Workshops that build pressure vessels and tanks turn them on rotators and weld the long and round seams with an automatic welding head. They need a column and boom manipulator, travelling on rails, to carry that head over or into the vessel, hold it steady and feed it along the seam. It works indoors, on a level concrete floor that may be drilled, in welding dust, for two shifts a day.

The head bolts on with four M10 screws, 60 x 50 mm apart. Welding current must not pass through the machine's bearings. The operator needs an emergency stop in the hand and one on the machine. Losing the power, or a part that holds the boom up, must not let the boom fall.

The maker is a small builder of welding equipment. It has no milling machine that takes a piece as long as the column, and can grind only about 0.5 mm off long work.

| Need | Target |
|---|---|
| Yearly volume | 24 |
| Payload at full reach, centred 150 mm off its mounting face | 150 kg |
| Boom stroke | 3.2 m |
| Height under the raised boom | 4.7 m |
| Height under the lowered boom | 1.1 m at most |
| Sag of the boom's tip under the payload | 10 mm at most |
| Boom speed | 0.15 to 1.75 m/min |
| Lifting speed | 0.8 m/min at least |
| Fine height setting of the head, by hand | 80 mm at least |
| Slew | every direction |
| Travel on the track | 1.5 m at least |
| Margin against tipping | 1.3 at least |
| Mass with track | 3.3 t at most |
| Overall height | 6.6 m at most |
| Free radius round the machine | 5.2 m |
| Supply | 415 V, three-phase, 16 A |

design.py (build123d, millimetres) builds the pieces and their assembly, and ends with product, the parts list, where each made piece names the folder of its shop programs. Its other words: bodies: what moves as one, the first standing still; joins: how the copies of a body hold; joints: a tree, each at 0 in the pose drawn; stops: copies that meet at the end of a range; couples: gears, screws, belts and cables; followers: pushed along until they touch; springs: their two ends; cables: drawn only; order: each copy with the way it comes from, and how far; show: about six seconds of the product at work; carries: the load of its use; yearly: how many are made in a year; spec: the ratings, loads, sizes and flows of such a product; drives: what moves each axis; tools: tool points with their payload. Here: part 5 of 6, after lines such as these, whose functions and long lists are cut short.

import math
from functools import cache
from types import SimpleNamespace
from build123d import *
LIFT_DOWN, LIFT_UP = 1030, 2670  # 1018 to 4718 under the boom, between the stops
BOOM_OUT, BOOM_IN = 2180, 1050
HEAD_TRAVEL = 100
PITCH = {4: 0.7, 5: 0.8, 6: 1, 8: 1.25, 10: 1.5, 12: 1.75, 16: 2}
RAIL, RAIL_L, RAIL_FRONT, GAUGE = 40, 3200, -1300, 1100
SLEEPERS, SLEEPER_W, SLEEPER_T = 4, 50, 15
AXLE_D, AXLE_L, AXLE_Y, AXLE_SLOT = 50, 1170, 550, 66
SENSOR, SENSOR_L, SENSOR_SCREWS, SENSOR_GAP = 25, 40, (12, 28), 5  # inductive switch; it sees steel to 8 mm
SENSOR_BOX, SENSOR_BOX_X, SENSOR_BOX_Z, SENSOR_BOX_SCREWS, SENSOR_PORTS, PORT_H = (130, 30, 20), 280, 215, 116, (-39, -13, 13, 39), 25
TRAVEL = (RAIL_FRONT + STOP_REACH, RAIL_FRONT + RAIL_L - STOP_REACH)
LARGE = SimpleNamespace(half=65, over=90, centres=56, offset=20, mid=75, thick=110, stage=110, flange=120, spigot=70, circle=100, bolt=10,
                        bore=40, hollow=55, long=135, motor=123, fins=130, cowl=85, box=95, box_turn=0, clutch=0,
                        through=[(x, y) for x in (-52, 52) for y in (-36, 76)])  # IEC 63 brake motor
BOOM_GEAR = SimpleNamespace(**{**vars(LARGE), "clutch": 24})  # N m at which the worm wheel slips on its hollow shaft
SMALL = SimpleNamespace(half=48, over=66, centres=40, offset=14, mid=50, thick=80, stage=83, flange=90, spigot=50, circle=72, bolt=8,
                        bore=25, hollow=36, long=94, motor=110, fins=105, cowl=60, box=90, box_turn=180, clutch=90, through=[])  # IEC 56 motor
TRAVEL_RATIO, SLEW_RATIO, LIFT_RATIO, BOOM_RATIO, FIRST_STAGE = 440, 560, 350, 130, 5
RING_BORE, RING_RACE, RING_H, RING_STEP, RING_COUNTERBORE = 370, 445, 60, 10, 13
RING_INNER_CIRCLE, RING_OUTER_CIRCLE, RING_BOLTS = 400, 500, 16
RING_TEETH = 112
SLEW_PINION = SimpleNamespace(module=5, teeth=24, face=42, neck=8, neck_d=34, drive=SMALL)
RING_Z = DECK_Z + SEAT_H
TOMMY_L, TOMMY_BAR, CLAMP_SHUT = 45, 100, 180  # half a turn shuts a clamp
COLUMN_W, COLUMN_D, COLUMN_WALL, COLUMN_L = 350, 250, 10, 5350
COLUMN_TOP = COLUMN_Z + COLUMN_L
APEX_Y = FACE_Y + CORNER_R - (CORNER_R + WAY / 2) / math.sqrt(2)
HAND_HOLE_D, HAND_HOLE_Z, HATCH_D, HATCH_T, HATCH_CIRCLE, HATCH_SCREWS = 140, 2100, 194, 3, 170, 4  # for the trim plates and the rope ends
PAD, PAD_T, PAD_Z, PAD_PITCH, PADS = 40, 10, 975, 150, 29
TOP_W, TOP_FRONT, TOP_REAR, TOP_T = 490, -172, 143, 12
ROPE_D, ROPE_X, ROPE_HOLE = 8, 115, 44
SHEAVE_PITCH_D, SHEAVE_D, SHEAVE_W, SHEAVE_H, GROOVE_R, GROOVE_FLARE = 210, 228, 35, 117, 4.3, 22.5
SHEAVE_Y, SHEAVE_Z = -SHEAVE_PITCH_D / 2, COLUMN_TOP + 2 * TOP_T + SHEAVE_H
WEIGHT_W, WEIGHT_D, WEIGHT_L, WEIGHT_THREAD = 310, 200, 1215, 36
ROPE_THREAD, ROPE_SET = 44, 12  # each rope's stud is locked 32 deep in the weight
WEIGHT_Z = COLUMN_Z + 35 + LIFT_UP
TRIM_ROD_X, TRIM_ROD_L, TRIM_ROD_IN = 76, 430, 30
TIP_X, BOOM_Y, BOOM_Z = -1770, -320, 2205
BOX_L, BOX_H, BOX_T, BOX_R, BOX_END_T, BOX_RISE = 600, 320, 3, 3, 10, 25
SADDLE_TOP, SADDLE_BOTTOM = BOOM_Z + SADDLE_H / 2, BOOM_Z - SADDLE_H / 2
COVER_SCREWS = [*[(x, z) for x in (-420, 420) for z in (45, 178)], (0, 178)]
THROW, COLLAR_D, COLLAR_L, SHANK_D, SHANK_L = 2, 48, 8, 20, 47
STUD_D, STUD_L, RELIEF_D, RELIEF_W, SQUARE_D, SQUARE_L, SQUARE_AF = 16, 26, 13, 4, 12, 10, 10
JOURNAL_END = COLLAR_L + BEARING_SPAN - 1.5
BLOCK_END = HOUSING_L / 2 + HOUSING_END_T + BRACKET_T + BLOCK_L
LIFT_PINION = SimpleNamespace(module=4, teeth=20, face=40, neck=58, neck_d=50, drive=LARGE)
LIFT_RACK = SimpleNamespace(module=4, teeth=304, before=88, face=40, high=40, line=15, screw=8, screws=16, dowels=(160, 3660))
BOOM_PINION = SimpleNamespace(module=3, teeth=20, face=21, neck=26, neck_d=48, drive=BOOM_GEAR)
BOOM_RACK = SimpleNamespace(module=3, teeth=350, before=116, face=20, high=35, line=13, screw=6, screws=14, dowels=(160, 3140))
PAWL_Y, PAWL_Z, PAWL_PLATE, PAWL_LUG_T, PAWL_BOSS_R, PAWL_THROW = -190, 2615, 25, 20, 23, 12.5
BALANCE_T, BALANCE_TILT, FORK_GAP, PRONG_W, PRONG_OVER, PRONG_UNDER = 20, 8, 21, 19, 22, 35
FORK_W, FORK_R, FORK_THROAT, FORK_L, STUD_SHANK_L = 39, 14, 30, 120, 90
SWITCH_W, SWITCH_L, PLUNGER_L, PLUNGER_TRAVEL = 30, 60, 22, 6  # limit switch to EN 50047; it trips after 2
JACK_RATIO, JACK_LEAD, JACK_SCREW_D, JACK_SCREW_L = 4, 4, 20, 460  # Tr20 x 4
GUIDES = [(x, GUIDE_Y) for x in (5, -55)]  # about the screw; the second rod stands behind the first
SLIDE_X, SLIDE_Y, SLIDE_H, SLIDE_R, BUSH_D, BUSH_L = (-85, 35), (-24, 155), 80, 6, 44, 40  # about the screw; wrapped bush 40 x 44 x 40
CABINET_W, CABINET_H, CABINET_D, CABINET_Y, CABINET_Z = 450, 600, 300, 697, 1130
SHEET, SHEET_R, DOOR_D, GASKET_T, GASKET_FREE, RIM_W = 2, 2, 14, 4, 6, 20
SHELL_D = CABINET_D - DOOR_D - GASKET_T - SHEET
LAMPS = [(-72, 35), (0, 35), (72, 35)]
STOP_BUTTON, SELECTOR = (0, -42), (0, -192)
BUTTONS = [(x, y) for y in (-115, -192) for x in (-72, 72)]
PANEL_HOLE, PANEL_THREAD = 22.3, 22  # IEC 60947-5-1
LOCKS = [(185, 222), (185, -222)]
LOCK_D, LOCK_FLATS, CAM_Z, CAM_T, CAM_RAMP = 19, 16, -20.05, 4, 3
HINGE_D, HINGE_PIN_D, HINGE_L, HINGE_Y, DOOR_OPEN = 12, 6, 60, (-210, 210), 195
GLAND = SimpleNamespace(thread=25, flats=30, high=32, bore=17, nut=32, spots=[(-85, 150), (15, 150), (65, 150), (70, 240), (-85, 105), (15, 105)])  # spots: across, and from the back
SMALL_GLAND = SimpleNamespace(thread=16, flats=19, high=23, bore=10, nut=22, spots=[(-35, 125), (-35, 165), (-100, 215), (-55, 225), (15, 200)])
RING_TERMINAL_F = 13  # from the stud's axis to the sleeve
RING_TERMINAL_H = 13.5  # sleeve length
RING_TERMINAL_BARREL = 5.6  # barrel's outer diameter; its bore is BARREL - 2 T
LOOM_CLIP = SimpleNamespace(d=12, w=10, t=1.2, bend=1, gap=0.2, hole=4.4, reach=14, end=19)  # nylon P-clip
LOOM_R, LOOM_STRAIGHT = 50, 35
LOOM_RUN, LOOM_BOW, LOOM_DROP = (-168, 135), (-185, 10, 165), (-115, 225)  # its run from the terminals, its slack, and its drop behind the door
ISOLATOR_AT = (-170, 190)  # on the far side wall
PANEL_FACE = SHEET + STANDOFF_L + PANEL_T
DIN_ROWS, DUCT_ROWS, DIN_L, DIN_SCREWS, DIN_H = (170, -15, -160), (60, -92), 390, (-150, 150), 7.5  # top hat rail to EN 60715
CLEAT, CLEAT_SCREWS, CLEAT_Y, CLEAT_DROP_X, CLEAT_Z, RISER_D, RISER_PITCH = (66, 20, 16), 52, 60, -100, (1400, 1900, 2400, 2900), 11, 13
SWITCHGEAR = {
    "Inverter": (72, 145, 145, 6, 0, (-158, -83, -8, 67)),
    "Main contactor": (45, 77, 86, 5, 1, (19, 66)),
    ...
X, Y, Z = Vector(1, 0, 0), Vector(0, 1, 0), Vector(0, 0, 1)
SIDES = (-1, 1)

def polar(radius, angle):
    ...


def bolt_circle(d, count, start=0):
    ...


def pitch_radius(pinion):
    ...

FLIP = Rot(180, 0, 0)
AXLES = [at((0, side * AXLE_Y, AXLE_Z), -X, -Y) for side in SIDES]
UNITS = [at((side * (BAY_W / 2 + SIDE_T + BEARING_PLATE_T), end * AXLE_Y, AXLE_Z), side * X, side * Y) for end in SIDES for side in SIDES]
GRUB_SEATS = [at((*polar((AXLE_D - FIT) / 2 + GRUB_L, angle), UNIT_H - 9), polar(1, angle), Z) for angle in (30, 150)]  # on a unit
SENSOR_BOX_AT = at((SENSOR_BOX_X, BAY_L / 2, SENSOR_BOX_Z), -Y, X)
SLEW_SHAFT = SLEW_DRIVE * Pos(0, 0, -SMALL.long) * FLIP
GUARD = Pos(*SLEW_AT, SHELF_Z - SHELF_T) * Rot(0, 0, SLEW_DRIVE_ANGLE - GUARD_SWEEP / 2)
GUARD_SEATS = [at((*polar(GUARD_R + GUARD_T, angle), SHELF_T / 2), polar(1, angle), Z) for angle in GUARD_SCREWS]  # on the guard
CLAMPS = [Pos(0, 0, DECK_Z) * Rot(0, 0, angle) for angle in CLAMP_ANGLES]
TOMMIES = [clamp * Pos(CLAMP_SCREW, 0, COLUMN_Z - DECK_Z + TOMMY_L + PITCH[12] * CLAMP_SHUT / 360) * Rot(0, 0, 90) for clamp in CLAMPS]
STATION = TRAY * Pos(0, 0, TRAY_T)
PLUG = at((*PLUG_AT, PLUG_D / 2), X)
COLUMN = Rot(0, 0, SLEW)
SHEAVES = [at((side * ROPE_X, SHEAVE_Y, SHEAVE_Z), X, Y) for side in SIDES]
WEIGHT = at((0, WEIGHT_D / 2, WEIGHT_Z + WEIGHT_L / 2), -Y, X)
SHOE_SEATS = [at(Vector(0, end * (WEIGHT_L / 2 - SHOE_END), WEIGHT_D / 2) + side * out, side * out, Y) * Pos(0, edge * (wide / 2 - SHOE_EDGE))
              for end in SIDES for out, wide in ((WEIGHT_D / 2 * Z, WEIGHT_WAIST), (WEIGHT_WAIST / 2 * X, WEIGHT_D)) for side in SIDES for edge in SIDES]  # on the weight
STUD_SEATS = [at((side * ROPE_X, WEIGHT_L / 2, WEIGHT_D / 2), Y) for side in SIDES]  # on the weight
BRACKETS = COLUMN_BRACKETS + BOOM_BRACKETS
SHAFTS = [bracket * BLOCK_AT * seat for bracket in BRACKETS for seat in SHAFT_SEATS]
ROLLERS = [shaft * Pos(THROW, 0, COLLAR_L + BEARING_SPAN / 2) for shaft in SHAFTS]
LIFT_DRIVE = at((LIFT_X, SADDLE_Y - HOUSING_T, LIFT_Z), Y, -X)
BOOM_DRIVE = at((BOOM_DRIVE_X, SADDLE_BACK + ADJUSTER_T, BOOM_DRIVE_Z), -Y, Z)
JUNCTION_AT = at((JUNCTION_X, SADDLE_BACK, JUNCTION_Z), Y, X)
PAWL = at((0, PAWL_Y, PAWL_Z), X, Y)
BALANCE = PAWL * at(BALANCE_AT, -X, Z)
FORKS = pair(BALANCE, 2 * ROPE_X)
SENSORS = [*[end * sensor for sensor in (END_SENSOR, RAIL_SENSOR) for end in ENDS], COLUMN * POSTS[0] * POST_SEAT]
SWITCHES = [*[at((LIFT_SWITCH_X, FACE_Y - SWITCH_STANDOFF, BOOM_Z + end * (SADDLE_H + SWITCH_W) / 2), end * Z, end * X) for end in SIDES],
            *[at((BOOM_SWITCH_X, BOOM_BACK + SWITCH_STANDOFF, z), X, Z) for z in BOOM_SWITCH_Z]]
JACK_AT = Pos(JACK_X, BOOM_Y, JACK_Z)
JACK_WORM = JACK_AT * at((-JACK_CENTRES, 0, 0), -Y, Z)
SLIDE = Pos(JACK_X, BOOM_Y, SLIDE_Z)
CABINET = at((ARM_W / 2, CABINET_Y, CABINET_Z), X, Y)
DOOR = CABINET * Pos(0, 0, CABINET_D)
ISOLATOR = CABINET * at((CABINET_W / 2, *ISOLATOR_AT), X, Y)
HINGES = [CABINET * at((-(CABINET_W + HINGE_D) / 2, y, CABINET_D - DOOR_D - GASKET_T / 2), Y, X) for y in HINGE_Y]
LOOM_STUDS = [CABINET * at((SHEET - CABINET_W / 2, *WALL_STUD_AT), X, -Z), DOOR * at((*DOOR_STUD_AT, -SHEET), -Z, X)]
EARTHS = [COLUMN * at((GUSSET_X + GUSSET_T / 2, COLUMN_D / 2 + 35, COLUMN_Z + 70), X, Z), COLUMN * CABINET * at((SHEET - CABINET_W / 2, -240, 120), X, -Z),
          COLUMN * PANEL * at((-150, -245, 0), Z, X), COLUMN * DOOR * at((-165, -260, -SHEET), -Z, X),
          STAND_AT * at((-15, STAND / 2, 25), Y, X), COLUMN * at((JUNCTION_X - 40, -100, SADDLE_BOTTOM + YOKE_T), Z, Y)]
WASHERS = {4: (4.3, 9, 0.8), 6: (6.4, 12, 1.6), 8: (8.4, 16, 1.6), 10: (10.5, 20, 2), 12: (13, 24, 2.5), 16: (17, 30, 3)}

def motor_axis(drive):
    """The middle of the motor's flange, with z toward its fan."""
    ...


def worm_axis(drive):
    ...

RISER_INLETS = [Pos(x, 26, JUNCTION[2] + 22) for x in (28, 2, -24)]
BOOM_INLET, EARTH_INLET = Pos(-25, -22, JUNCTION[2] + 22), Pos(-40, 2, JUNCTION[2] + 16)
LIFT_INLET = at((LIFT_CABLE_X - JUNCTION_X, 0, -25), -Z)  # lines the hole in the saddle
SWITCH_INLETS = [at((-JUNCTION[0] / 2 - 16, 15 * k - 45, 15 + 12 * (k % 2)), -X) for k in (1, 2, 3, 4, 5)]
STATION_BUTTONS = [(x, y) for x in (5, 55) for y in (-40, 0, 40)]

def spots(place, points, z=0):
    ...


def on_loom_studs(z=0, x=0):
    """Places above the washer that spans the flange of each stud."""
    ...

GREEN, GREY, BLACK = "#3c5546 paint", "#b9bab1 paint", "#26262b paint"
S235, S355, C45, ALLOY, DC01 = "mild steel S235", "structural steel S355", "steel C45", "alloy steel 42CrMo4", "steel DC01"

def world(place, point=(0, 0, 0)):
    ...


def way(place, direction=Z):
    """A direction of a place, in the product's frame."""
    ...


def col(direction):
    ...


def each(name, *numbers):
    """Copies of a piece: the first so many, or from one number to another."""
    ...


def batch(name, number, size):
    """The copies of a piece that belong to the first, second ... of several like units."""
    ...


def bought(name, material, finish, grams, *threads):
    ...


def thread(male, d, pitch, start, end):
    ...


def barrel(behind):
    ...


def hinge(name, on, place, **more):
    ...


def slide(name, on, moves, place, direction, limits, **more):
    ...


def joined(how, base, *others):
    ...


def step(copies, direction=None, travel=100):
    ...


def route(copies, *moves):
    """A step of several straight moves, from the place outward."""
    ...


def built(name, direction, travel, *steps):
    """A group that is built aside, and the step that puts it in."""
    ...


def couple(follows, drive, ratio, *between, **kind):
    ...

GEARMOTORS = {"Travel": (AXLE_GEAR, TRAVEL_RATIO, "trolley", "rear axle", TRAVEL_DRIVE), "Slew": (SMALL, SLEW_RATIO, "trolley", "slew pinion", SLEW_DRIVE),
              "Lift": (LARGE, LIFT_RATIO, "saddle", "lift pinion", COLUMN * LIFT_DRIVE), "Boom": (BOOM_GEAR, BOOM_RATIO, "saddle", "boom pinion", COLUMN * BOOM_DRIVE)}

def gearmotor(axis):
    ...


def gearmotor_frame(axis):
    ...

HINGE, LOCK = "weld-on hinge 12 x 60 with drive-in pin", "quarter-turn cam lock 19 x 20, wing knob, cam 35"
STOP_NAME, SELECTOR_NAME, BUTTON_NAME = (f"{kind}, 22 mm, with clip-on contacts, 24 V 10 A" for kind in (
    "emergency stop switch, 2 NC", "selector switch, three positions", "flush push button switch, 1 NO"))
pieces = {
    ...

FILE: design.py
    "Terminal row": bought("row of 29 two-tier terminal blocks 4 mm2, 800 V 32 A, DIN rail clip", "PA6 V0", "grey plastic", 520),
    "Earth bar": bought("earth terminal bar, ten ways, DIN rail clip", "PA6 V0", "green plastic", 130),
    "Hinge pin": bought(HINGE, S235, "zinc steel", 16),
    "Hinge knuckle": bought(HINGE, S235, GREY, 22),
    **{f"{use} lamp": bought(f"signal lamp 22 mm, LED, 24 V AC/DC, {colour}, screw terminals", "PC", f"{colour} plastic", 17, barrel(27))
       for use, colour in (("Power", "white"), ("Fault", "red"), ("Run", "green"))},
    "Stop collar": bought("yellow backing disc 60 for a 22 mm hole", "PVC", "yellow plastic", 3),
    "Emergency stop": bought(STOP_NAME, "PC", "red plastic", 35, barrel(13)),
    "Selector": bought(SELECTOR_NAME, "pa6", "black plastic", 19, barrel(12)),
    "Push button": bought(BUTTON_NAME, "pa66", "black plastic", 15, barrel(12)),
    **{f"{use} contacts": bought(name, "pa66", "grey plastic", 30) for use, name in (("Stop", STOP_NAME), ("Selector", SELECTOR_NAME), ("Button", BUTTON_NAME))},
    "Panel nut": bought("ring nut M22 x 1.5", "pa66", "black plastic", 2, thread(False, PANEL_THREAD, 1.5, (0, 0, 0), (0, 0, 5))),
    "Lock barrel": bought(LOCK, "zinc", "black paint", 25, thread(True, LOCK_D, 1, (0, 0, 0), (0, 0, -20))),
    "Lock knob": bought(LOCK, "zinc", "black paint", 35, thread(False, 5, PITCH[5], (0, 0, CAM_Z - CAM_T + 0.5), (0, 0, CAM_Z - CAM_T + 12))),
    "Lock cam": bought("straight cam 35 for a quarter-turn lock, square hole 8", "zinc steel", "zinc steel", 24),
    "Barrel nut": bought("thin nut M19 x 1", "zinc steel", "zinc steel", 3, thread(False, LOCK_D, 1, (0, 0, 0), (0, 0, 3))),
    "Mains plug": bought("industrial mains plug IEC 60309, 415 V 16 A, three phases, neutral and earth", "pa6", "dark red plastic", 170),
}
pieces["Eccentric shaft"]["threads"] = [thread(True, STUD_D, PITCH[STUD_D], (x, 0, shoulder + side * RELIEF_W), (x, 0, shoulder + side * STUD_L))
                                        for x, shoulder, side in ((0, -SHANK_L, -1), (THROW, JOURNAL_END, 1))]

# ---------------------------------------------------------------- what moves as one
SWITCHGEAR_COPIES = [(copy, row) for name, (*_, row, xs) in SWITCHGEAR.items() for copy in each(name, len(xs))]
STATION_COPIES = ["Control station-1", *each("Station button", len(STATION_BUTTONS)), "Station stop-1", "Station knob-1"]
OPERATOR_COPIES = ["Emergency stop-1", "Selector-1", *each("Push button", len(BUTTONS))]
CONTACT_COPIES = ["Stop contacts-1", "Selector contacts-1", *each("Button contacts", len(BUTTONS))]
LAMP_COPIES = ["Power lamp-1", "Fault lamp-1", "Run lamp-1"]
EARTH_PIECES = ("Earth stud", "Earth washer", "Ring terminal", "Terminal sleeve", "Earth nut")
LOOM_PIECES = ("Loom stud", "Stud washer", "Loom clip", "Loom washer", "Loom nut")
GLAND_COPIES, GLAND_NUTS = (each(f"Gland{nut}", len(GLAND.spots)) + each(f"Small gland{nut}", len(SMALL_GLAND.spots)) for nut in ("", " nut"))
AXLE_NAMES = ("front axle", "rear axle")
ROLLER_NUMBERS = range(1, len(ROLLERS) + 1)

bodies = {
    "track": [*each("Rail", 2), *each("Rail stop", 4), *each("Sleeper", SLEEPERS)],
    "trolley": [*each("Side member", 2), *each("End beam", 2), *each("Beam cap", 4), *each("Cross beam", 2), "Deck-1", "Ring seat-1", "Slew shelf-1", "Torque lug-1",
                "Station stand-1", "Station tray-1", *each("Unit housing", 4), *each("Unit bolt", 8), *each("Unit nut", 8), *gearmotor_frame("Travel"), "Torque arm-1",
                *each("Torque arm screw", 4), "Torque bolt-1", *gearmotor_frame("Slew"), *each("Slew drive screw", 4), "Slewing inner ring-1", *each("Ring bolt", RING_BOLTS),
                "Pinion guard-1", "Guard lid-1", *each("Guard screw", 2), *each("Clamp body", 3), *each("Clamp bolt", 6), *STATION_COPIES, "Torque bush-1", "Torque sleeve-1",
                *each("Shelf washer", 2), *each("Shelf bolt", 2), *each("Buffer lug", 4), *each("Buffer plate", 4), *each("Buffer", 4), *each("Sensor plate", 2),
                *each("Proximity switch", 4), *each("Sensor screw", 8), *each("Sensor box", 2), *each("Sensor box screw", 4), *each("Grommet", 4),
                *each("Bearing plate", 2), "Slew cam switch-1", *each("Cam switch screw", 2), *[f"{name}-5" for name in EARTH_PIECES]],
    "front axle": ["Axle-1", *batch("Grub screw", 1, 4), *[copy for name in ("Unit insert", "Wheel", "Wheel key", "End washer", "End screw") for copy in batch(name, 1, 2)]],
    "rear axle": ["Axle-2", *batch("Grub screw", 2, 4), *[copy for name in ("Unit insert", "Wheel", "Wheel key", "End washer", "End screw") for copy in batch(name, 2, 2)], "Travel key-1", "Travel worm wheel-1"],
    "slew pinion": ["Slew pinion-1", "Slew key-1", "Slew circlip-1", "Slew worm wheel-1", "Slew clutch-1", "Cam switch shaft-1"],
    **{f"clamp {k}": [f"Tommy screw-{k}"] for k in (1, 2, 3)},
    "column": ["Column-1", "Slewing gear ring-1", "Foot flange-1", *each("Foot bolt", RING_BOLTS), *each("Column way", 2), *each("Gusset", 4), *each("Rack pad", PADS),
               "Safety rack-1", *each("Lift stop", 2), "Top flange-1", "Lift rack-1", *each("Lift rack screw", LIFT_RACK.screws), *each("Lift rack dowel", 2),
               *each("Striker", 2), *each("Striker screw", 4), *each("Cable cleat", 5), *each("Cleat screw", 10), *[copy for name in EARTH_PIECES for copy in each(name, 3)],
               *each("Striker shim", 2), *each("Foot dowel", 2), "Access cap-1", "Hatch-1", *each("Hatch screw", HATCH_SCREWS),
               "Top plate-1", *each("Top bolt", 4), *each("Lifting eye", 2), *each("Sheave cheek", 4), *each("Sheave bearing inner ring", 4), *each("Sheave spacer", 4),
               *each("Pin", 2), *each("Pin circlip", 4), *each("Hood", 2), *each("Hood screw", 8),
               "Arm flange-1", "Arm-1", "Arm cap-1", *each("Arm bolt", 4), *each("Cabinet rest", 2), "Cabinet shell-1", "Cabinet floor-1", "Cabinet roof-1", "Cabinet rim-1",
               "Door gasket-1", *each("Cabinet bolt", 4), *each("Cabinet nut", 4), *GLAND_COPIES, *GLAND_NUTS, "Beacon base-1", "Beacon lens-1",
               "Isolator-1", "Isolator block-1", *each("Panel nut", 10, 11), *each("Standoff", 4), *each("Panel screw", 8), "Mounting panel-1", *each("DIN rail", 3),
               *each("Wiring duct", 2), *each("Rail screw", 10), *[copy for copy, _ in SWITCHGEAR_COPIES], *each("Hinge knuckle", 2), *each("Hinge pin", 2),
               *[f"{name}-1" for name in LOOM_PIECES]],
    **{f"sheave {k}": [f"Sheave-{k}", *batch("Sheave bearing outer ring", k, 2)] for k in (1, 2)},
    "counterweight": ["Counterweight-1", *each("Weight shoe", 16), *each("Shoe screw", 32), *each("Rope stud", 2), *each("Stud nut", 2),
                      *each("Trim rod", 2), *each("Trim plate", 2), *each("Trim washer", 2), *each("Trim nut", 2)],
    "saddle": ["Saddle plate-1", *each("Yoke", 2), "Saddle cheek-1", "Lower housing-1", "Upper housing-1", *each("Saddle end", 2), *each("Bracket plate", 8),
               "Lift guard-1", "Boom guard-1", "Housing cover-1", *each("Cover screw", len(COVER_SCREWS)), *each("Cable clip", 2), *each("Clip screw", 2),
               *each("Roller block", 8), *each("Bracket bolt", 32), *each("Bracket dowel", 16), *each("Eccentric shaft", 16), *each("Taper bearing inner ring", 32),
               *each("Shield washer", 16), *each("Preload nut", 16), *each("Lock washer", 16), *each("Lock nut", 32), *gearmotor_frame("Lift"), *each("Lift drive screw", 4),
               *gearmotor_frame("Boom"), "Adjuster plate-1", *each("Boom drive screw", 4), *each("Adjuster washer", 3), *each("Adjuster bolt", 3), *each("Pawl lug", 2),
               "Pawl butt-1", "Pawl spring-1", "Pin-3", *batch("Pin circlip", 3, 2), *each("Limit switch", 4), *each("Switch screw", 8), "Junction box-1", *each("Junction screw", 2),
               *each("Sealing ring", 32), "Pilot ring-1", *each("Shaft cap", 2), *each("Balance post", 2), "Proximity switch-5", *batch("Sensor screw", 5, 2), *[f"{name}-6" for name in EARTH_PIECES]],
    **{f"roller {k}": [f"Roller-{k}", *batch("Taper bearing outer ring", k, 2)] for k in ROLLER_NUMBERS},
    "lift pinion": ["Lift pinion-1", "Drive key-1", "Drive circlip-1", "Lift worm wheel-1"],
    "boom pinion": ["Boom pinion-1", "Drive key-2", "Drive circlip-2", "Boom worm wheel-1", "Boom clutch-1"],
    **{f"{axis.lower()} {part}": [f"{axis} {part}-1"] for axis in GEARMOTORS for part in ("worm", "rotor")},
    "pawl": ["Pawl-1", "Balance pivot-1", "Pivot washer-1", "Pivot nut-1"],
    "balance": ["Balance beam-1"],
    **{f"rope fork {k}": [f"Rope fork-{k}", f"Fork pivot-{k}", f"Pivot washer-{k + 1}", f"Pivot nut-{k + 1}"] for k in (1, 2)},
    **{f"plunger {k}": [f"Limit plunger-{k}"] for k in (1, 2, 3, 4)},
    "boom": ["Boom-1", *each("Boom way", 2), *each("Boom flange", 2), "Boom lug-1", "Boom rack-1", *each("Boom rack screw", BOOM_RACK.screws), *each("Boom rack dowel", 2),
             *each("Striker", 3, 4), *each("Striker screw", 5, 8), *each("Boom stop", 2), *each("Boom stop screw", 8), "Box base-1", *each("Box half", 2),
             *each("Flange bolt", 4), "Box lid-1", *each("Lid screw", 4), "Head plate-1", *each("Head bolt", 4), "Guide holder-1", *each("Guide rod", 2),
             *each("End washer", 5, 6), *each("End screw", 5, 6), "Head insulator-1", *each("Insulating bush", 4), *each("Head washer", 4), *each("Striker shim", 3, 4),
             "Jack case-1", *each("Jack screw", 4)],
    "handwheel": ["Handwheel-1", "Jack worm-1", "Set screw-1"],
    "jack spindle": ["Jack spindle-1", *each("Jack collar", 2), *each("Collar pin", 2)],
    "head": ["Slide block-1", *each("Guide bush", 4), "Jack nut-1", *each("Nut screw", 2), "Torch arm-1", "Set screw-2"],
    "door": ["Door-1", *each("Hinge knuckle", 3, 4), *LAMP_COPIES, "Stop collar-1", *OPERATOR_COPIES, *CONTACT_COPIES, *each("Panel nut", 9),
             *each("Lock barrel", 2), *each("Barrel nut", 2), *each("Door corner", 4), *[f"{name}-4" for name in EARTH_PIECES], *[f"{name}-2" for name in LOOM_PIECES]],
    **{f"lock {k}": [f"Lock knob-{k}", f"Lock cam-{k}", f"Cam screw-{k}"] for k in (1, 2)},
}

joins = [
    *joined("weld", "Rail-1", "Rail stop-1", "Rail stop-3"), *joined("weld", "Rail-2", "Rail stop-2", "Rail stop-4"),
    *[join for rail in each("Rail", 2) for join in joined("weld", rail, *each("Sleeper", SLEEPERS))],  # MAG fillets of 10 on top and at the sides; the underside stays flat
    *[join for k in (1, 2) for join in joined("weld", f"Side member-{k}", *each("End beam", 2), *each("Cross beam", 2), "Deck-1") + joined("weld", f"End beam-{k}", *batch("Beam cap", k, 2))],
    *[join for k in (1, 2) for join in joined("weld", f"Bearing plate-{k}", f"Side member-{k}", *each("End beam", 2))],
    *joined("weld", "Deck-1", *each("Cross beam", 2), "Ring seat-1", "Station stand-1"), *joined("weld", "Station stand-1", "Station tray-1"),
    *[join for k in (1, 2) for join in joined("weld", f"End beam-{k}", *batch("Buffer lug", k, 2)) + joined("weld", f"Side member-{k}", f"Sensor plate-{k}")],
    *joined("rests", "Station tray-1", "Control station-1"), *joined("press", "Torque arm-1", "Torque bush-1"), *joined("press", "Foot flange-1", "Access cap-1"),
    *joined("weld", "End beam-2", "Torque lug-1"), *joined("weld", "Pinion guard-1", "Guard lid-1"),
    *joined("weld", "Column-1", "Foot flange-1", "Top flange-1", *each("Column way", 2), *each("Gusset", 4), *each("Rack pad", PADS), *each("Lift stop", 2)),
    *joined("weld", "Foot flange-1", *each("Gusset", 4)), *joined("press", "Slewing gear ring-1", *each("Foot dowel", 2)), *joined("weld", "Safety rack-1", *each("Rack pad", PADS)),
    *joined("press", "Column-1", *each("Lift rack dowel", 2)), *joined("press", "Boom-1", *each("Boom rack dowel", 2)),
    *joined("weld", "Top plate-1", *each("Lifting eye", 2), *each("Sheave cheek", 4)),
    *[join for k in (1, 2) for join in joined("press", f"Sheave-{k}", *batch("Sheave bearing outer ring", k, 2))],
    *joined("weld", "Saddle plate-1", *each("Yoke", 2), "Saddle cheek-1", "Lower housing-1", "Upper housing-1", "Lift guard-1", "Boom guard-1"),
    *joined("weld", "Saddle cheek-1", *each("Yoke", 2)),
    *joined("weld", "Lower housing-1", "Yoke-1", *each("Saddle end", 2)), *joined("weld", "Upper housing-1", "Yoke-2", *each("Saddle end", 2), "Pawl butt-1"),
    *joined("weld", "Yoke-2", *each("Pawl lug", 2), *each("Balance post", 2)), *joined("press", "Lift gear case-1", "Pilot ring-1", "Shaft cap-1"),
    *joined("press", "Boom gear case-1", "Shaft cap-2"),
    *[join for k in range(1, len(BRACKETS) + 1) for join in joined("weld", f"Bracket plate-{k}", f"Roller block-{k}") + joined("press", f"Bracket plate-{k}", *batch("Bracket dowel", k, 2))],
    *[join for k in ROLLER_NUMBERS for join in joined("press", f"Roller-{k}", *batch("Taper bearing outer ring", k, 2))],
    *joined("weld", "Boom-1", *each("Boom way", 2), *each("Boom flange", 2), "Boom lug-1"),
    *joined("weld", "Box base-1", *each("Box half", 2)), *joined("weld", "Box half-1", "Box half-2"),
    *joined("weld", "Head plate-1", "Guide holder-1"), *joined("press", "Slide block-1", *each("Guide bush", 4)), *joined("press", "Jack spindle-1", *each("Collar pin", 2)),
    *joined("weld", "Arm-1", "Arm flange-1", "Arm cap-1", *each("Cabinet rest", 2)),
    *joined("weld", "Cabinet shell-1", "Cabinet floor-1", "Cabinet roof-1", "Cabinet rim-1"), *joined("weld", "Cabinet rim-1", "Cabinet floor-1", "Cabinet roof-1", *each("Hinge knuckle", 2)),
    *joined("weld", "Door-1", *each("Hinge knuckle", 3, 4), *each("Door corner", 4), "Loom stud-2"), *joined("weld", "Cabinet shell-1", "Loom stud-1"),
    *[[f"Earth stud-{k}", base, "weld"] for k, base in enumerate(("Gusset-4", "Cabinet shell-1", "Mounting panel-1", "Door-1", "Station stand-1", "Yoke-1"), 1)],
    *[[f"Hinge pin-{k}", f"Hinge knuckle-{k}", "press"] for k in (1, 2)], *joined("glue", "Cabinet rim-1", "Door gasket-1"),
    *[[copy, f"DIN rail-{row + 1}", "snap"] for copy, row in SWITCHGEAR_COPIES],
]

# ---------------------------------------------------------------- motion
joints = [
    slide("travel", "track", "trolley", Pos(0, 0, RAIL), Y, TRAVEL, lifts_off=True),
    {**hinge("slew", "trolley", Pos(0, 0, RING_Z + RING_H / 2), range=[-180, 180]), "moves": "column"},
    slide("lift", "column", "saddle", COLUMN * Pos(0, APEX_Y, BOOM_Z), Z, [-LIFT_DOWN, LIFT_UP]),
    slide("reach", "saddle", "boom", COLUMN * Pos(0, BOOM_Y, BOOM_Z), -X, [-BOOM_IN, BOOM_OUT]),
    hinge("handwheel", "boom", COLUMN * JACK_WORM),
    hinge("jack spindle", "boom", COLUMN * JACK_AT),
    slide("head", "boom", "head", COLUMN * SLIDE * Pos(*GUIDES[0], SLIDE_H / 2), -Z, [0, HEAD_TRAVEL], holds_by=["Jack nut-1", "Jack spindle-1"]),
    *[hinge(name, "trolley", axle) for name, axle in zip(AXLE_NAMES, AXLES)],
    hinge("slew pinion", "trolley", SLEW_SHAFT),
    hinge("lift pinion", "saddle", COLUMN * LIFT_DRIVE),
    hinge("boom pinion", "saddle", COLUMN * BOOM_DRIVE),
    *[hinge(f"{axis.lower()} {part}", carrier, place * seat(drive))
      for axis, (drive, _, carrier, _, place) in GEARMOTORS.items() for part, seat in (("worm", worm_axis), ("rotor", motor_axis))],
    *[hinge(f"roller {k}", "saddle", COLUMN * roller) for k, roller in enumerate(ROLLERS, 1)],
    slide("counterweight", "column", "counterweight", COLUMN * Pos(0, 0, WEIGHT_Z + WEIGHT_L / 2), Z, [-LIFT_UP, LIFT_DOWN]),
    *[hinge(f"sheave {k}", "column", COLUMN * sheave) for k, sheave in enumerate(SHEAVES, 1)],
    hinge("pawl", "saddle", COLUMN * PAWL, range=[0, PAWL_THROW], holds_by="load"),
    hinge("balance", "pawl", COLUMN * BALANCE, range=[-BALANCE_TILT, BALANCE_TILT], holds_by="load"),
    *[hinge(f"rope fork {k}", "balance", COLUMN * fork, range=[-BALANCE_TILT, BALANCE_TILT], holds_by="load") for k, fork in enumerate(FORKS, 1)],
    *[slide(f"plunger {k}", "saddle", f"plunger {k}", COLUMN * switch, -Y, [0, PLUNGER_TRAVEL]) for k, switch in enumerate(SWITCHES, 1)],
    *[hinge(f"clamp {k}", "trolley", tommy * FLIP, type="screw", pitch=PITCH[12], range=[-18 * 360, CLAMP_SHUT], comes_out=True) for k, tommy in enumerate(TOMMIES, 1)],
    hinge("door", "column", COLUMN * HINGES[0] * FLIP, range=[0, DOOR_OPEN], after={"lock 1": 90, "lock 2": 90}),
    *[hinge(f"lock {k}", "door", COLUMN * lock, range=[0, 90], holds_by=[f"Lock cam-{k}", "Cabinet rim-1"]) for k, lock in enumerate(spots(DOOR, LOCKS), 1)],
]

stops = [{"joint": joint, "at": where, "between": list(between)} for joint, where, *between in (
    ("travel", TRAVEL[0], "Buffer-1", "Rail stop-1"), ("travel", TRAVEL[1], "Buffer-3", "Rail stop-3"),
    ("lift", -LIFT_DOWN, "Yoke-1", "Lift stop-1"), ("lift", LIFT_UP, "Yoke-2", "Lift stop-2"),
    ("reach", BOOM_OUT, "Boom stop-1", "Roller block-8"), ("reach", -BOOM_IN, "Boom stop-2", "Roller block-6"),
    ("head", 0, "Jack nut-1", "Jack collar-1"), ("head", HEAD_TRAVEL, "Jack nut-1", "Jack collar-2"),
    ("pawl", 0, "Pawl-1", "Pawl butt-1"), ("pawl", PAWL_THROW, "Pawl-1", "Safety rack-1"),
    ("balance", BALANCE_TILT, "Balance beam-1", "Balance post-1"), ("balance", -BALANCE_TILT, "Balance beam-1", "Balance post-2"),
    *[(f"clamp {k}", CLAMP_SHUT, f"Tommy screw-{k}", "Foot flange-1") for k in (1, 2, 3)],
    ("door", 0, "Door-1", "Door gasket-1"))]

couples = [
    *[couple(name, "travel", None, f"Wheel-{2 * k + 1}", "Rail-1", friction=True) for k, name in enumerate(AXLE_NAMES)],
    couple("slew pinion", "slew", -RING_TEETH / SLEW_PINION.teeth, "Slew pinion-1", "Slewing gear ring-1"),
    couple("lift pinion", "lift", math.degrees(1 / pitch_radius(LIFT_PINION)), "Lift pinion-1", "Lift rack-1"),
    couple("boom pinion", "reach", math.degrees(1 / pitch_radius(BOOM_PINION)), "Boom pinion-1", "Boom rack-1"),
    *[stage for axis, (_, ratio, _, output, _) in GEARMOTORS.items() for stage in (
        couple(f"{axis.lower()} worm", output, ratio / FIRST_STAGE, f"{axis} worm-1", f"{axis} worm wheel-1", unit=True),
        couple(f"{axis.lower()} rotor", f"{axis.lower()} worm", -FIRST_STAGE, f"{axis} rotor-1", f"{axis} worm-1", unit=True))],
    *[couple(f"roller {k}", "lift" if k <= 8 else "reach", None, f"Roller-{k}", f"{'Column' if k <= 8 else 'Boom'} way-{(k - 1) // 2 % 2 + 1}", friction=True) for k in ROLLER_NUMBERS],
    {"follows": "counterweight", "drive": "lift", "ratio": -1, "cable": True},
    couple("jack spindle", "handwheel", 1 / JACK_RATIO, "Jack spindle-1", "Jack worm-1", unit=True),
    couple("head", "jack spindle", JACK_LEAD / 360, "Jack nut-1", "Jack spindle-1", unit=True),
]

# A 120 W motor gives 0.84 N m: 200 N m at the axle and 160 at the lift pinion, within their gearboxes' 200.
# The clutches set the peaks of slew and boom, and the inverters' torque limits those of travel and lift.
# At full reach and height with 150 kg, a wheel lifts at about 1 kN along the boom, or at 2.7 kN from the lift while that carries the head.
# Once trim plates carry the head it lifts at 1.6 kN, and the lift's limit is set down to 1.2 kN. The rail sensors stop whatever still lifts a wheel.
SLEW_SLIP, BOOM_SLIP = SMALL.clutch * RING_TEETH / SLEW_PINION.teeth, 1000 * BOOM_GEAR.clutch / pitch_radius(BOOM_PINION)
drives = [{"joint": joint, "by": [f"{axis} motor-1", f"{axis} rotor-1"], "rated": rated, "peak": peak, "speed": speed, "brake": axis != "Slew"} for joint, axis, rated, peak, speed in (
    ("travel", "Travel", 2000, 2500, 33), ("slew", "Slew", 280, SLEW_SLIP, 3), ("lift", "Lift", 2500, 2500, 16), ("reach", "Boom", BOOM_SLIP, BOOM_SLIP, 33))]


# ---------------------------------------------------------------- order of assembly
def wheelset(k):
    drive = [step("Travel key-1", -Y), step(gearmotor("Travel"), -X, AXLE_L), step("Torque arm-1", X, AXLE_L),
             *fixed(X, 100, each("Torque arm screw", 4), ["Torque bush-1", "Torque sleeve-1"])] if k == 2 else []
    ends = [each_step for side, n in zip(SIDES, (2 * k - 1, 2 * k)) for each_step in (
        step([f"Unit housing-{n}", f"Unit insert-{n}"], side * X, 200), step(f"Wheel key-{n}", -Y), step(f"Wheel-{n}", side * X),
        step(f"End washer-{n}", side * X), step(f"End screw-{n}", side * X),
        *[step(grub, way(UNITS[n - 1] * seat)) for grub, seat in zip(batch("Grub screw", n, 2), GRUB_SEATS)])]
    bolts = [each_step for side, n in zip(SIDES, (2 * k - 1, 2 * k)) for each_step in (
        step(batch("Unit nut", n, 2), -Z, 150), step(batch("Unit bolt", n, 2), -side * X, 60))]
    return [*built(f"wheelset {k}", -Z, 250, step(f"Axle-{k}"), *drive, *ends), *bolts]


def roller_bracket(k, direction):
    """The bracket with its two rollers, and its dowels and bolts."""
    steps = [step(f"Bracket plate-{k}"), step(f"Roller block-{k}", normal := way(COLUMN * BRACKETS[k - 1]))]
    for n in (2 * k - 1, 2 * k):
        out = Vector(way(COLUMN * SHAFTS[n - 1]))
        bearings = [each_step for side, m in zip(SIDES, (2 * n - 1, 2 * n))
                    for each_step in fixed(side * out, 30, [f"Taper bearing {ring} ring-{m}" for ring in ("outer", "inner")], f"Sealing ring-{m}")]
        steps += [*built(f"roller unit {n}", out, 100, step(f"Roller-{n}"), *bearings, step(f"Eccentric shaft-{n}", -out, 80),
                         step(f"Shield washer-{n}", out, 40), step(f"Preload nut-{n}", out, 40)),
                  *[step(copy, -out, 40) for copy in (f"Lock washer-{n}", *batch("Lock nut", n, 2))]]
    bolts = [route(batch("Bracket bolt", k, 4)[n::2], 42 * Vector(normal), way(COLUMN * BRACKETS[k - 1], 200 * side * Y)) for n, side in enumerate(SIDES)]
    return [*built(f"roller bracket {k}", direction, 200, *steps), step(batch("Bracket dowel", k, 2), normal, 42), *bolts]


def pinion_with_key(axis, key, place):
    return built(f"{axis.lower()} pinion shaft", way(place), 160, step(f"{axis} pinion-1"), step(key, way(place, X)))


def sheave_steps(k, side):
    ends = list(zip(SIDES, (2 * k - 1, 2 * k)))
    return [*built(f"sheave set {k}", Z, 250, step(f"Sheave-{k}"), *[step([f"Sheave bearing {ring} ring-{n}" for ring in ("outer", "inner")], col(end * X)) for end, n in ends]),
            step(batch("Sheave spacer", k, 2), Z, 150), step(f"Pin-{k}", col(side * X)), *[step(f"Pin circlip-{n}", col(end * X), 20) for end, n in ends],
            step(f"Hood-{k}", Z, 250), *[step(batch("Hood screw", n, 2), col(end * Y), 20) for end, n in ends]]


def fixed(direction, travel, *copies):
    """Pieces that come the same way, one after the other."""
    return [step(copy, direction, travel) for copy in copies]


def earthed(k):
    stud, washer, *tag, nut = (f"{name}-{k}" for name in EARTH_PIECES)
    return fixed(way(EARTHS[k - 1]), 20, stud, washer, tag, nut)


def loom_steps(k):
    return fixed(way(COLUMN * LOOM_STUDS[k - 1]), 20, *[f"{name}-{k}" for name in LOOM_PIECES])


def sensor_steps(k):
    return fixed(way(SENSORS[k - 1]), 40, f"Proximity switch-{k}", batch("Sensor screw", k, 2))


def frame_end(k, end):
    """Buffers, sensors and their box at one end of the frame."""
    return [*[step([f"Buffer plate-{n}", f"Buffer-{n}"], end * Y) for n in (2 * k - 1, 2 * k)], *sensor_steps(k), *sensor_steps(k + 2),
            *fixed(-end * Y, 50, f"Sensor box-{k}", batch("Sensor box screw", k, 2)), *[step(copy, -side * X, 30) for side, copy in zip(SIDES, batch("Grommet", k, 2))]]


def pivot_steps(pivot, k):
    return [step(pivot, BEHIND), *fixed(FRONT, 30, f"Pivot washer-{k}", f"Pivot nut-{k}")]


OUT, TAILWARD, BEHIND, FRONT = col(-X), col(X), col(Y), col(-Y)
order = [
    # The track is welded on a flat table, then levelled and anchored on site before the trolley goes on.
    step("Rail-1"), *fixed(X, 100, each("Sleeper", SLEEPERS), "Rail-2"), step(each("Rail stop", 4), Z),
    *built("trolley", Z, 300,
           step("Deck-1"), step(each("Cross beam", 2), -Z), *[step(f"Side member-{k}", side * X) for k, side in enumerate(SIDES, 1)], step(each("Bearing plate", 2), -Z, 200),
           *[step(f"End beam-{k}", end * Y) for k, end in enumerate(SIDES, 1)], *[step([f"Beam cap-{k}", f"Beam cap-{k + 2}"], side * X) for k, side in enumerate(SIDES, 1)],
           *fixed(Z, 200, "Ring seat-1", "Torque lug-1", "Station stand-1", "Station tray-1"), *fixed(-Z, 200, each("Buffer lug", 4), each("Sensor plate", 2)), *earthed(5),
           *fixed(-Z, 200, "Slew shelf-1", each("Shelf washer", 2), each("Shelf bolt", 2)), *frame_end(1, -1), *frame_end(2, 1),
           *wheelset(1), *wheelset(2), step("Torque bolt-1", X),
           *built("slew drive", Z, 200, step(gearmotor("Slew")), *pinion_with_key("Slew", "Slew key-1", SLEW_SHAFT), step("Slew circlip-1", -Z, 20)),
           *fixed(-Z, 150, each("Slew drive screw", 4), ["Slew cam switch-1", "Cam switch shaft-1"], each("Cam switch screw", 2))),
    *fixed(Z, 150, ["Slewing inner ring-1", "Slewing gear ring-1"], each("Ring bolt", RING_BOLTS), each("Foot dowel", 2)),
    *built("guard", Z, 200, step("Pinion guard-1"), step("Guard lid-1", Z)),
    *[route(f"Guard screw-{k}", way(GUARD * seat, 30 * Z), 200 * Z) for k, seat in enumerate(GUARD_SEATS, 1)],
    *built("column", Z, 300,
           step("Column-1"), step("Foot flange-1", -Z), step("Top flange-1", Z), *[step(f"Column way-{k}", col((side, -1, 0))) for k, side in enumerate(SIDES, 1)],
           *fixed(FRONT, 250, each("Gusset", 2), each("Rack pad", PADS), "Safety rack-1", each("Lift stop", 2)), step(each("Gusset", 3, 4), BEHIND, 250),
           *fixed(FRONT, 100, "Lift rack-1", each("Lift rack dowel", 2), each("Lift rack screw", LIFT_RACK.screws), each("Striker shim", 2), each("Striker", 2), each("Striker screw", 4))),
    *fixed(Z, 70, each("Foot bolt", RING_BOLTS), "Access cap-1"),
    *[step(f"Clamp body-{k}", way(clamp, X)) for k, clamp in enumerate(CLAMPS, 1)], *fixed(Z, 100, each("Clamp bolt", 6), each("Tommy screw", 3)),
    step(STATION_COPIES, way(STATION)),
    *built("counterweight", Z, COLUMN_TOP + 2 * TOP_T - WEIGHT_Z, step("Counterweight-1"), *fixed(Z, 100, each("Stud nut", 2), each("Rope stud", 2), each("Trim rod", 2)),
           *fixed(Z, TRIM_ROD_L, each("Trim plate", 2), each("Trim washer", 2), each("Trim nut", 2)),
           *[each_step for k, seat in enumerate(SHOE_SEATS, 1) for each_step in fixed(way(COLUMN * WEIGHT * seat), 30, f"Weight shoe-{k}", batch("Shoe screw", k, 2))]),
    *built("column head", Z, 100, step("Top plate-1"), *fixed(Z, 100, each("Lifting eye", 2), each("Sheave cheek", 4)), *sheave_steps(1, -1), *sheave_steps(2, 1)),
    step(each("Top bolt", 4), Z),
    *built("saddle", FRONT, 300,
           step("Saddle plate-1"), step("Lift guard-1", BEHIND), step("Boom guard-1", FRONT),
           step("Yoke-1", -Z), step("Yoke-2", Z), step("Saddle cheek-1", TAILWARD), step(["Lower housing-1", "Upper housing-1"], FRONT),
           step("Saddle end-1", OUT), step("Saddle end-2", TAILWARD), *fixed(Z, 100, each("Pawl lug", 2), "Pawl butt-1", each("Balance post", 2)),
           step("Pawl spring-1", BEHIND),
           *built("pawl", Z, 200, step("Pawl-1"), step("Balance beam-1", Z), *pivot_steps("Balance pivot-1", 1),
                  step(each("Rope fork", 2), Z), *pivot_steps("Fork pivot-1", 2), *pivot_steps("Fork pivot-2", 3)),
           route("Pin-3", col(74 * X), col(-150 * Y)), step("Pin circlip-6", TAILWARD, 20), step("Pin circlip-5", OUT, 20), *sensor_steps(5),
           *fixed(BEHIND, 200, "Junction box-1", each("Junction screw", 2)), *earthed(6),
           *[each_step for k in (5, 6, 7, 8) for each_step in roller_bracket(k, way(COLUMN * BRACKETS[k - 1]))]),
    *[each_step for k in (1, 2, 3, 4) for each_step in roller_bracket(k, way(COLUMN * BRACKETS[k - 1], X))],
    *built("boom", TAILWARD, BLOCK_END - TIP_X + 100,
           step("Boom-1"), step("Boom flange-1", OUT), step("Boom flange-2", TAILWARD), step("Boom way-1", -Z), *fixed(Z, 100, "Boom way-2", "Boom lug-1"),
           *fixed(BEHIND, 100, "Boom rack-1", each("Boom rack dowel", 2), each("Boom rack screw", BOOM_RACK.screws),
                  each("Striker shim", 3, 4), each("Striker", 3, 4), each("Striker screw", 5, 8))),
    *fixed(Z, 100, each("Boom stop", 2), each("Boom stop screw", 8)),
    *built("lift drive", FRONT, 350, step(gearmotor("Lift")), step("Pilot ring-1", BEHIND),
           *pinion_with_key("Lift", "Drive key-1", COLUMN * LIFT_DRIVE), *fixed(FRONT, 20, "Drive circlip-1", "Shaft cap-1")),
    *fixed(FRONT, 250, each("Lift drive screw", 4), "Housing cover-1", each("Cover screw", len(COVER_SCREWS))), *fixed(-Z, 50, each("Cable clip", 2), each("Clip screw", 2)),
    *built("boom drive", BEHIND, 450, step(gearmotor("Boom")), *fixed(FRONT, 50, "Adjuster plate-1", each("Boom drive screw", 4)),
           *pinion_with_key("Boom", "Drive key-2", COLUMN * BOOM_DRIVE), *fixed(BEHIND, 20, "Drive circlip-2", "Shaft cap-2")),
    *fixed(BEHIND, 350, each("Adjuster washer", 3), each("Adjuster bolt", 3)),
    *[step(copies, way(COLUMN * switch), 50) if k <= 2 else route(copies, col(45 * X), col(300 * Y))
      for k, switch in enumerate(SWITCHES, 1) for copies in ([f"Limit switch-{k}", f"Limit plunger-{k}"], batch("Switch screw", k, 2))],
    *built("tail box", TAILWARD, 100, step("Box base-1"), step("Box half-1", FRONT), step("Box half-2", BEHIND)),
    *fixed(TAILWARD, BOX_L + 50, each("Flange bolt", 4), "Box lid-1"), step(each("Lid screw", 2), -Z), step(each("Lid screw", 3, 4), Z),
    step("Head insulator-1", OUT),
    *built("head plate", OUT, 100, step("Head plate-1"), step("Guide holder-1", OUT), step(each("Guide rod", 2), -Z), *fixed(Z, 100, each("End washer", 5, 6), each("End screw", 5, 6))),
    *fixed(OUT, 120, each("Insulating bush", 4), each("Head washer", 4), each("Head bolt", 4),
           ["Jack case-1", "Jack worm-1", "Jack spindle-1", "Jack collar-1"], "Collar pin-1", each("Jack screw", 4)),
    *built("slide", -Z, 250, step("Slide block-1"), step(each("Guide bush", 3, 4), Z),
           *fixed(-Z, 60, each("Guide bush", 2), "Jack nut-1", each("Nut screw", 2), "Torch arm-1"), step("Set screw-2", FRONT)),
    step("Jack collar-2", -Z), step("Collar pin-2", OUT), step("Handwheel-1", FRONT), step("Set screw-1", Z),
    *built("arm", BEHIND, 100, step("Arm-1"), step("Arm flange-1", FRONT), step("Arm cap-1", BEHIND), step(each("Cabinet rest", 2), TAILWARD)),
    *fixed(BEHIND, 50, each("Arm bolt", 4), "Hatch-1", each("Hatch screw", HATCH_SCREWS), "Cable cleat-5", batch("Cleat screw", 5, 2)),
    *fixed(OUT, 30, each("Cable cleat", 4), each("Cleat screw", 8)), *earthed(1),
    *built("cabinet", Z, 100,
           step("Cabinet shell-1"), step("Cabinet floor-1", -Z), step("Cabinet roof-1", Z), *fixed(TAILWARD, 50, "Cabinet rim-1", each("Hinge knuckle", 2), "Door gasket-1"),
           *earthed(2), *loom_steps(1), step(GLAND_COPIES, -Z), step(GLAND_NUTS, Z, 20), step(["Beacon base-1", "Beacon lens-1"], Z), step("Panel nut-10", -Z, 40),
           step(each("Panel screw", 4), OUT), step(each("Standoff", 4), TAILWARD, CABINET_D),
           *built("panel", TAILWARD, CABINET_D, step("Mounting panel-1"), *earthed(3),
                  *fixed(TAILWARD, 150, each("DIN rail", 3), each("Wiring duct", 2), each("Rail screw", 10), [copy for copy, _ in SWITCHGEAR_COPIES])),
           step(each("Panel screw", 5, 8), TAILWARD, CABINET_D), step("Isolator-1", BEHIND), *fixed(FRONT, 30, "Panel nut-11", "Isolator block-1")),
    step(each("Cabinet bolt", 4), -Z, 150), step(each("Cabinet nut", 4), Z, 20),
    {"group": "door", "steps": [step("Door-1"), step(each("Door corner", 4), OUT), step(each("Hinge knuckle", 3, 4), FRONT), *earthed(4), *loom_steps(2),
                                *fixed(TAILWARD, 60, "Stop collar-1", LAMP_COPIES + OPERATOR_COPIES, *[[f"Lock barrel-{k}", f"Lock knob-{k}"] for k in (1, 2)]),
                                *fixed(OUT, 60, each("Barrel nut", 2), each("Lock cam", 2), each("Cam screw", 2), each("Panel nut", 9), CONTACT_COPIES)]},
    {**route("@door", col(-20 * Y), col(150 * X)), "turn": {"at": world(COLUMN * CABINET, (CABINET_W / 2 - RIM_W, 0, SHELL_D)), "axis": list(Z), "angle": 1}},
    step(each("Hinge pin", 2), Z),
    step("Mains plug-1", Z),
]

# ---------------------------------------------------------------- ropes and cables
def via(body, place, *points):
    return [(body, (place * Pos(*point)).position) for point in points]


def cable(d, radius, corners, finish="black rubber"):
    """A cable along straight legs whose corners are rounded, to the radius or as far as the legs allow."""
    legs = [b - a for (_, a), (_, b) in zip(corners, corners[1:])]
    through = [(corners[0][0], corners[0][1], legs[0])]
    for (body, corner), before, after in zip(corners[1:], legs, legs[1:]):
        back = min(radius * math.tan(math.radians(before.get_angle(after) / 2)), 0.49 * before.length, 0.49 * after.length)
        through += [(body, corner - before.normalized() * back, before), (body, corner + after.normalized() * back, after)] if back > 1 else [(body, corner, after)]
    through.append((corners[-1][0], corners[-1][1], legs[-1]))
    return {"d": d, "finish": finish, "through": [[body, list(point), list(heading.normalized())] for body, point, heading in through]}


def rope(k, x):
    over = [["column", world(COLUMN, (x, SHEAVE_Y - polar(SHEAVE_PITCH_D / 2, angle)[0], SHEAVE_Z + polar(SHEAVE_PITCH_D / 2, angle)[1])), col((0, *polar(1, 90 - angle)))]
            for angle in range(0, 181, 30)]
    fork = world(COLUMN * FORKS[k - 1], (0, FORK_L, 0))
    return {"d": ROPE_D, "finish": "steel", "through": [[f"rope fork {k}", fork, list(Z)], ["saddle", list(Vector(fork) + 20 * Z), list(Z)], *over,
                                                        ["counterweight", world(COLUMN * WEIGHT * STUD_SEATS[k - 1], (0, 0, ROPE_SET + STUD_SHANK_L)), list(-Z)]]}


INSIDE, DOOR_BACK, JUNCTION_BOX = COLUMN * CABINET, COLUMN * DOOR, COLUMN * JUNCTION_AT

# The terminal row from the left: the panel's wires land on its upper side, and those from door and machine on its lower side.
# The cores of each control cable take one group, whose bridged second tier gives them 24 V and 0 V. The cable is drawn to its first terminal
SADDLE_CORES, TROLLEY_CORES = ["lift limits", "boom limits", "rope sensor"], ["travel limits", "slew limits", "rail sensor feed", "rail sensors"]
PENDANT_STOP_CORES = ["stop 1 link", "stop 2 link", "stop 1 back", "stop 2 back"]
TERMINALS = ["lift motor", "boom motor", "travel motor", "slew motor", None, *SADDLE_CORES, *TROLLEY_CORES, "pendant", *PENDANT_STOP_CORES,
             "stop 1 out", "stop 2 out", "reset", "select", "slew left", "slew right", "fault", "run", "24 V", None, "0 V"]


def block(name, side=1):
    return "Terminal row", 1, side, TERMINALS.index(name) + 1


def terminal(name, copy, side, pole):
    """A terminal on the upper (1) or lower (-1) shoulder of a device, in the cabinet."""
    w, h, deep, poles, row, xs = SWITCHGEAR[name]
    return Vector(xs[copy - 1] + (pole - (poles + 1) / 2) * w / poles, DIN_ROWS[row] + side * (h - 12) / 2, PANEL_FACE + DIN_H + 0.7 * deep - 4)


def to_duct(end, lane):
    """From a terminal into its lane of the nearest duct."""
    start = terminal(*end)
    y, over = min(DUCT_ROWS, key=lambda row: abs(row - start.Y)) + 3.5 * (lane % 7 - 3), max(start.Z + 20, PANEL_FACE + 62)
    return [start, Vector(start.X, start.Y, over), Vector(start.X, y, over), Vector(start.X, y, PANEL_FACE + 8 + 4 * (lane // 7))]


def loom(lane, start, end):
    down, back = to_duct(start, lane), to_duct(end, lane)[::-1]
    round_the_ends = [Vector(-DIN_L / 2 - 15, point.Y, point.Z) for point in (down[-1], back[0])] if down[-1].Y != back[0].Y else []
    return cable(3, 10, via("column", INSIDE, *down, *round_the_ends, *back), "black plastic")


def from_cabinet(name, x, z):
    """From the terminal row out through the gland at x and z."""
    start = terminal(*block(name, -1)) + 4 * Z
    return via("column", INSIDE, start, (start.X, start.Y, z - 5), (x, start.Y - 25, z), (x, -CABINET_H / 2, z), (x, -CABINET_H / 2 - 150, z))


def into_tag(k, body):
    """Into the barrel of the ring terminal on an earth stud."""
    bend, level = RING_TERMINAL_F + RING_TERMINAL_H + 35, WASHERS[8][2] + RING_TERMINAL_BARREL / 2
    return via(body, EARTHS[k - 1], (bend, 0, 60), (bend, 0, level), (RING_TERMINAL_F, 0, level))


def earth_wire(k, body, pole, inside=(), outside=()):
    """From the earth bar to a stud."""
    start = terminal("Earth bar", 1, -1, pole)
    return cable(4, 40, [*via("column", INSIDE, start, start + 60 * Z, *inside), *outside, *into_tag(k, body)], "green plastic")


def down_through(x, z):
    """From the front of the earth bar out through the gland at x and z."""
    return [(x, -190, z), (x, -CABINET_H / 2 - 220, z)]


def beside(corners, aside):
    """The corners of a wire in a bundle: it starts aside of the middle, and keeps its distance through each bend."""
    ways = [(b - a).normalized() for a, b in zip(corners, corners[1:])]
    wire = [corners[0] + aside]
    for corner, before, after in zip(corners[1:], ways, ways[1:] + ways[-1:]):
        mitre = before + after
        wire.append(wire[-1] + before * ((corner - wire[-1]).dot(mitre) / before.dot(mitre)))
    return wire


def door_loom(start, end_y, aside=(0, 0)):
    """From a terminal to the clip on the side wall, up the hinge in a slack bow to the clip on the door, and down the door to a height."""
    low, high = ((CABINET.inverse() * clip).position for clip in on_loom_studs(LOOM_CLIP.d / 2 + LOOM_CLIP.t, -LOOM_CLIP.reach))
    straight, (x, z), arch = LOOM_STRAIGHT * Y, LOOM_DROP, high + 2 * LOOM_STRAIGHT * Y
    on_wall = [Vector(start.X, *LOOM_RUN), Vector(low.X, *LOOM_RUN), Vector(low.X, LOOM_RUN[0], low.Z), low, low + straight, Vector(LOOM_BOW)]
    wire = beside([*on_wall, high - straight, high, arch, Vector(x, arch.Y, z), Vector(x, end_y, z)], Vector(0, *aside))
    return via("column", INSIDE, start, start + LOOM_STRAIGHT * Z, *wire[:len(on_wall)]) + via("door", INSIDE, *wire[len(on_wall):])


def door_lead(aside, name, x, y, z):
    """From the terminal row through the door's loom to a lamp or button."""
    corners = door_loom(terminal(*block(name, -1)), y, aside)
    level = world(DOOR_BACK.inverse(), corners[-1][1])[2]
    return cable(2, LOOM_R, corners + via("door", DOOR_BACK, (x, y, level), (x, y, z)), "blue plastic")


def coil(body, x, y, z, size, turns):
    """Loose turns of spare cable, enough for half a turn of the column either way and for the whole track."""
    return [(body, Vector(x + u * size / 2, y + v * size / 2, z + 3.5 * k)) for k, (u, v) in enumerate(turns * ((-1, -1), (1, -1), (1, 1), (-1, 1)))]


def terminal_box(axis, *points):
    drive, _, carrier, _, place = GEARMOTORS[axis]
    return via(carrier, place * motor_axis(drive), *points)


def to_junction(k, start, *points):
    """From a switch on the saddle to its gland on the junction box."""
    return cable(6, 20, start + via("saddle", COLUMN, *points) + via("saddle", JUNCTION_BOX * SWITCH_INLETS[k - 1], (0, 0, 29 + 8 * k), (0, 0, 0)))


def switch_lead(k, *points):
    return to_junction(k, via("saddle", COLUMN * SWITCHES[k - 1], (0, -SWITCH_L - 14, 0), (0, -SWITCH_L - 55, 0)), *points)


def from_sensor(k, body, out):
    return via(body, SENSORS[k - 1], (SENSOR_L, 0, SENSOR / 2), (SENSOR_L + out, 0, SENSOR / 2))


def into_port(end, port):
    """Into a plug on the sensor box at one end of the frame."""
    return via("trolley", end * SENSOR_BOX_AT * Pos(SENSOR_PORTS[port], 0, SENSOR_BOX[2] + PORT_H), (0, 0, 42), (0, 0, 0))


def riser(k, name, spot):
    """From the cabinet up the column's far side, round its corner, and in a hanging loop to the saddle."""
    aside, side, back, inlet = (k - 1) * RISER_PITCH, -(COLUMN_W + CLEAT[2]) / 2, (COLUMN_D + CLEAT[2]) / 2, (JUNCTION_AT * RISER_INLETS[k]).position
    climb, drop = (side, CLEAT_Y + aside), (CLEAT_DROP_X - aside, back)
    return cable(RISER_D, 130, from_cabinet(name, *spot)
                 + via("column", COLUMN, (60, 520 + aside, 440 - aside), (-90, 410 + aside, 620), (-90, 410 + aside, 1000 + aside), (-215, 170, 1080 + aside), (*climb, 1200),
                       (*climb, 3020), (-200, 150, 3120 - 1.5 * aside), (*drop, 3020), (*drop, 2700), (-200 - aside, 210, 2200), (-200 - aside, 210, 1200))
                 + via("saddle", COLUMN, (inlet.X, 20, 1200), (inlet.X, 20, inlet.Z), inlet))

# Supply: 415 V, 3 phases, 16 A plug, 5 x 2.5 mm2 lead -> isolator -> 10 A fuses -> two main contactors (9 A) in series -> four inverters; 2.2 A with all motors on.
# Control: 24 V DC from the 100 VA transformer, behind a 1 A breaker and through a 4 A one; its 0 V is earthed.
# Lift, boom and travel motors (0.12 kW, 0.45 A, 0.7 A peak) and slew motor (0.09 kW, 0.4 A): an inverter each (1.2 A), which limits the torque and whose relay lifts
# the brake, and a screened 7 x 1.5 mm2 cable each, which carries nothing but that motor and its brake.
# Two screened control cables reach the saddle's junction box (four limit switches, rope sensor) and the trolley's sensor boxes (two travel limits, two rail sensors,
# and the cam switch, which ends the slew at 180 degrees each way). Each limit opens the inverter input of its direction.
# Guard circuit: the rope sensor, both rail sensors and the phase relay lie in series with the coil of relay 2. A slack or broken rope, a lifted wheel or a cut lead drops it;
# the door's release button bridges the sensors while it is held, for backing off.
# Stop circuit: both emergency stops and relay 2 lie in each of the safety relay's two channels. It drops both contactors and relay 1, which holds the run command,
# and the brakes fall in. It closes again only on the reset button, through the contactors' mirror contacts, and so also after a loss of mains.
# Earth: 4 mm2 from the earth bar to a stud on column, cabinet, panel, door and trolley. Both motor cables' earth cores and screens go on from the junction box
# to the saddle's stud. The boom carries nothing electric; the welding head is insulated from it, and brings its own leads and earth.
# The door's twenty leads and its earth wire are fine-stranded, and cross the hinge as one loom between two clips, with slack for the door's whole swing.
# The sealed cabinet sheds its 100 W at 16 K over the room.
LOOMS = [
    (("Fuse holder", 1, 1, 1), ("Main contactor", 2, 1, 2)), (("Main contactor", 2, -1, 2), ("Main contactor", 1, -1, 2)),
    *[link for k, axis in enumerate(("lift", "boom", "travel", "slew"), 1) for link in (
        (("Main contactor", 1, 1, 2), ("Inverter", k, -1, 1)), (("Inverter", k, -1, 2), ("Earth bar", 1, 1, k)), (("Inverter", k, -1, 3), block(f"{axis} motor")),
        (("Inverter", k, -1, 5), ("Relay", 1, 1, k)), (("Inverter", k, -1, 6), block(f"{axis} limits")))],
    # control supply
    (("Fuse holder", 1, 1, 3), ("Primary breaker", 1, 1, 2)), (("Primary breaker", 1, -1, 1), ("Transformer", 1, -1, 4)), (("Transformer", 1, -1, 1), ("Control breaker", 1, 1, 1)),
    (("Control breaker", 1, -1, 1), block("24 V")), (("Transformer", 1, -1, 2), block("0 V")), (block("0 V"), ("Earth bar", 1, 1, 10)),
    *[(coil_end, block("0 V")) for coil_end in (("Safety relay", 1, -1, 6), ("Main contactor", 1, -1, 5), ("Main contactor", 2, -1, 5), ("Relay", 1, -1, 4), ("Relay", 2, -1, 4))],
    # guard circuit
    (("Fuse holder", 1, 1, 2), ("Phase relay", 1, 1, 1)), (block("rope sensor"), block("rail sensor feed")), (block("rail sensors"), ("Phase relay", 1, -1, 1)),
    (("Phase relay", 1, 1, 3), ("Relay", 2, 1, 4)),
    # stop circuit and reset
    *[link for k in (1, 2) for link in (
        (("Safety relay", 1, -1, k), block(f"stop {k} out")), (block(f"stop {k} back"), ("Relay", 2, -1, k)), (("Relay", 2, 1, k), ("Safety relay", 1, 1, k)),
        (("Safety relay", 1, 1, 3 + k), ("Main contactor", k, 1, 5)))],
    (block("24 V"), ("Safety relay", 1, -1, 5)), (block("reset"), ("Main contactor", 2, -1, 4)), (("Main contactor", 2, 1, 4), ("Main contactor", 1, 1, 4)),
    (("Main contactor", 1, -1, 4), ("Safety relay", 1, -1, 3)), (("Safety relay", 1, -1, 4), block("run")), (("Safety relay", 1, 1, 6), block("fault")),
    # commands
    (block("run"), ("Relay", 1, -1, 3)), (block("pendant"), ("Relay", 1, -1, 1)), (block("select"), ("Relay", 1, -1, 2)),
    *[(block(name), ("Inverter", 4, -1, 4)) for name in ("slew left", "slew right")],
]
# The two terminals of each lamp and contact in the door: power, fault and run lamps, the stop's two channels, selector, reset, release, slew left and right.
DOOR_WIRING = [*zip([(*spot, -42) for spot in LAMPS], (("24 V", "0 V"), ("fault", "0 V"), ("run", "0 V"))),
               *[((STOP_BUTTON[0] + 8 * side, STOP_BUTTON[1], -48), (f"stop {k} out", f"stop {k} link")) for k, side in enumerate(SIDES, 1)],
               *zip([(*spot, -48) for spot in (SELECTOR, *BUTTONS)], (("run", "select"), ("24 V", "reset"), ("24 V", "rail sensors"), ("run", "slew left"), ("run", "slew right")))]
DOOR_LEADS = [(name, x, y + 5 * side, z) for (x, y, z), names in DOOR_WIRING for side, name in zip(SIDES, names)]
DOOR_LANES = bolt_circle(6, 9) + bolt_circle(10, len(DOOR_LEADS) - 9)  # two layers round the door's earth wire fill the clips
MAINS_X, MAINS_Z = GLAND.spots[2]
ISOLATOR_BACK = COLUMN * ISOLATOR * Pos(0, 0, -62)
WORLD = Pos()

cables = [
    *[rope(k, side * ROPE_X) for k, side in enumerate(SIDES, 1)],
    cable(13, 250, via("column", ISOLATOR_BACK, (-10, 0, 0)) + via("column", INSIDE, (MAINS_X, -180, ISOLATOR_AT[1]), (MAINS_X, -250, MAINS_Z), (MAINS_X, -520, MAINS_Z))
          + via("track", WORLD, (700, 100, 7), (850, -380, 7), (1360, -790, 7)) + coil("track", 1950, -900, 7, 400, 2) + via("track", PLUG, (0, 0, -130), (0, 0, 0)), "grey rubber"),
    # to the saddle
    riser(0, "lift motor", GLAND.spots[4]), riser(1, "boom motor", GLAND.spots[0]), riser(2, "lift limits", GLAND.spots[5]),
    cable(11, 40, via("saddle", JUNCTION_BOX * LIFT_INLET, (0, 0, 0), (0, 0, 146)) + terminal_box("Lift", (75, -15, 20 + 0.6 * LARGE.motor))),
    cable(11, 40, via("saddle", JUNCTION_BOX * BOOM_INLET, (0, 0, 0), (0, 0, 90)) + terminal_box("Boom", (80, 0, 20))),
    switch_lead(1, (-406, -277, SADDLE_BOTTOM - 15), (-406, -182, SADDLE_BOTTOM - 15)),
    switch_lead(2, (-414, -277, SADDLE_TOP + 15), (-414, -190, SADDLE_TOP + 15)),
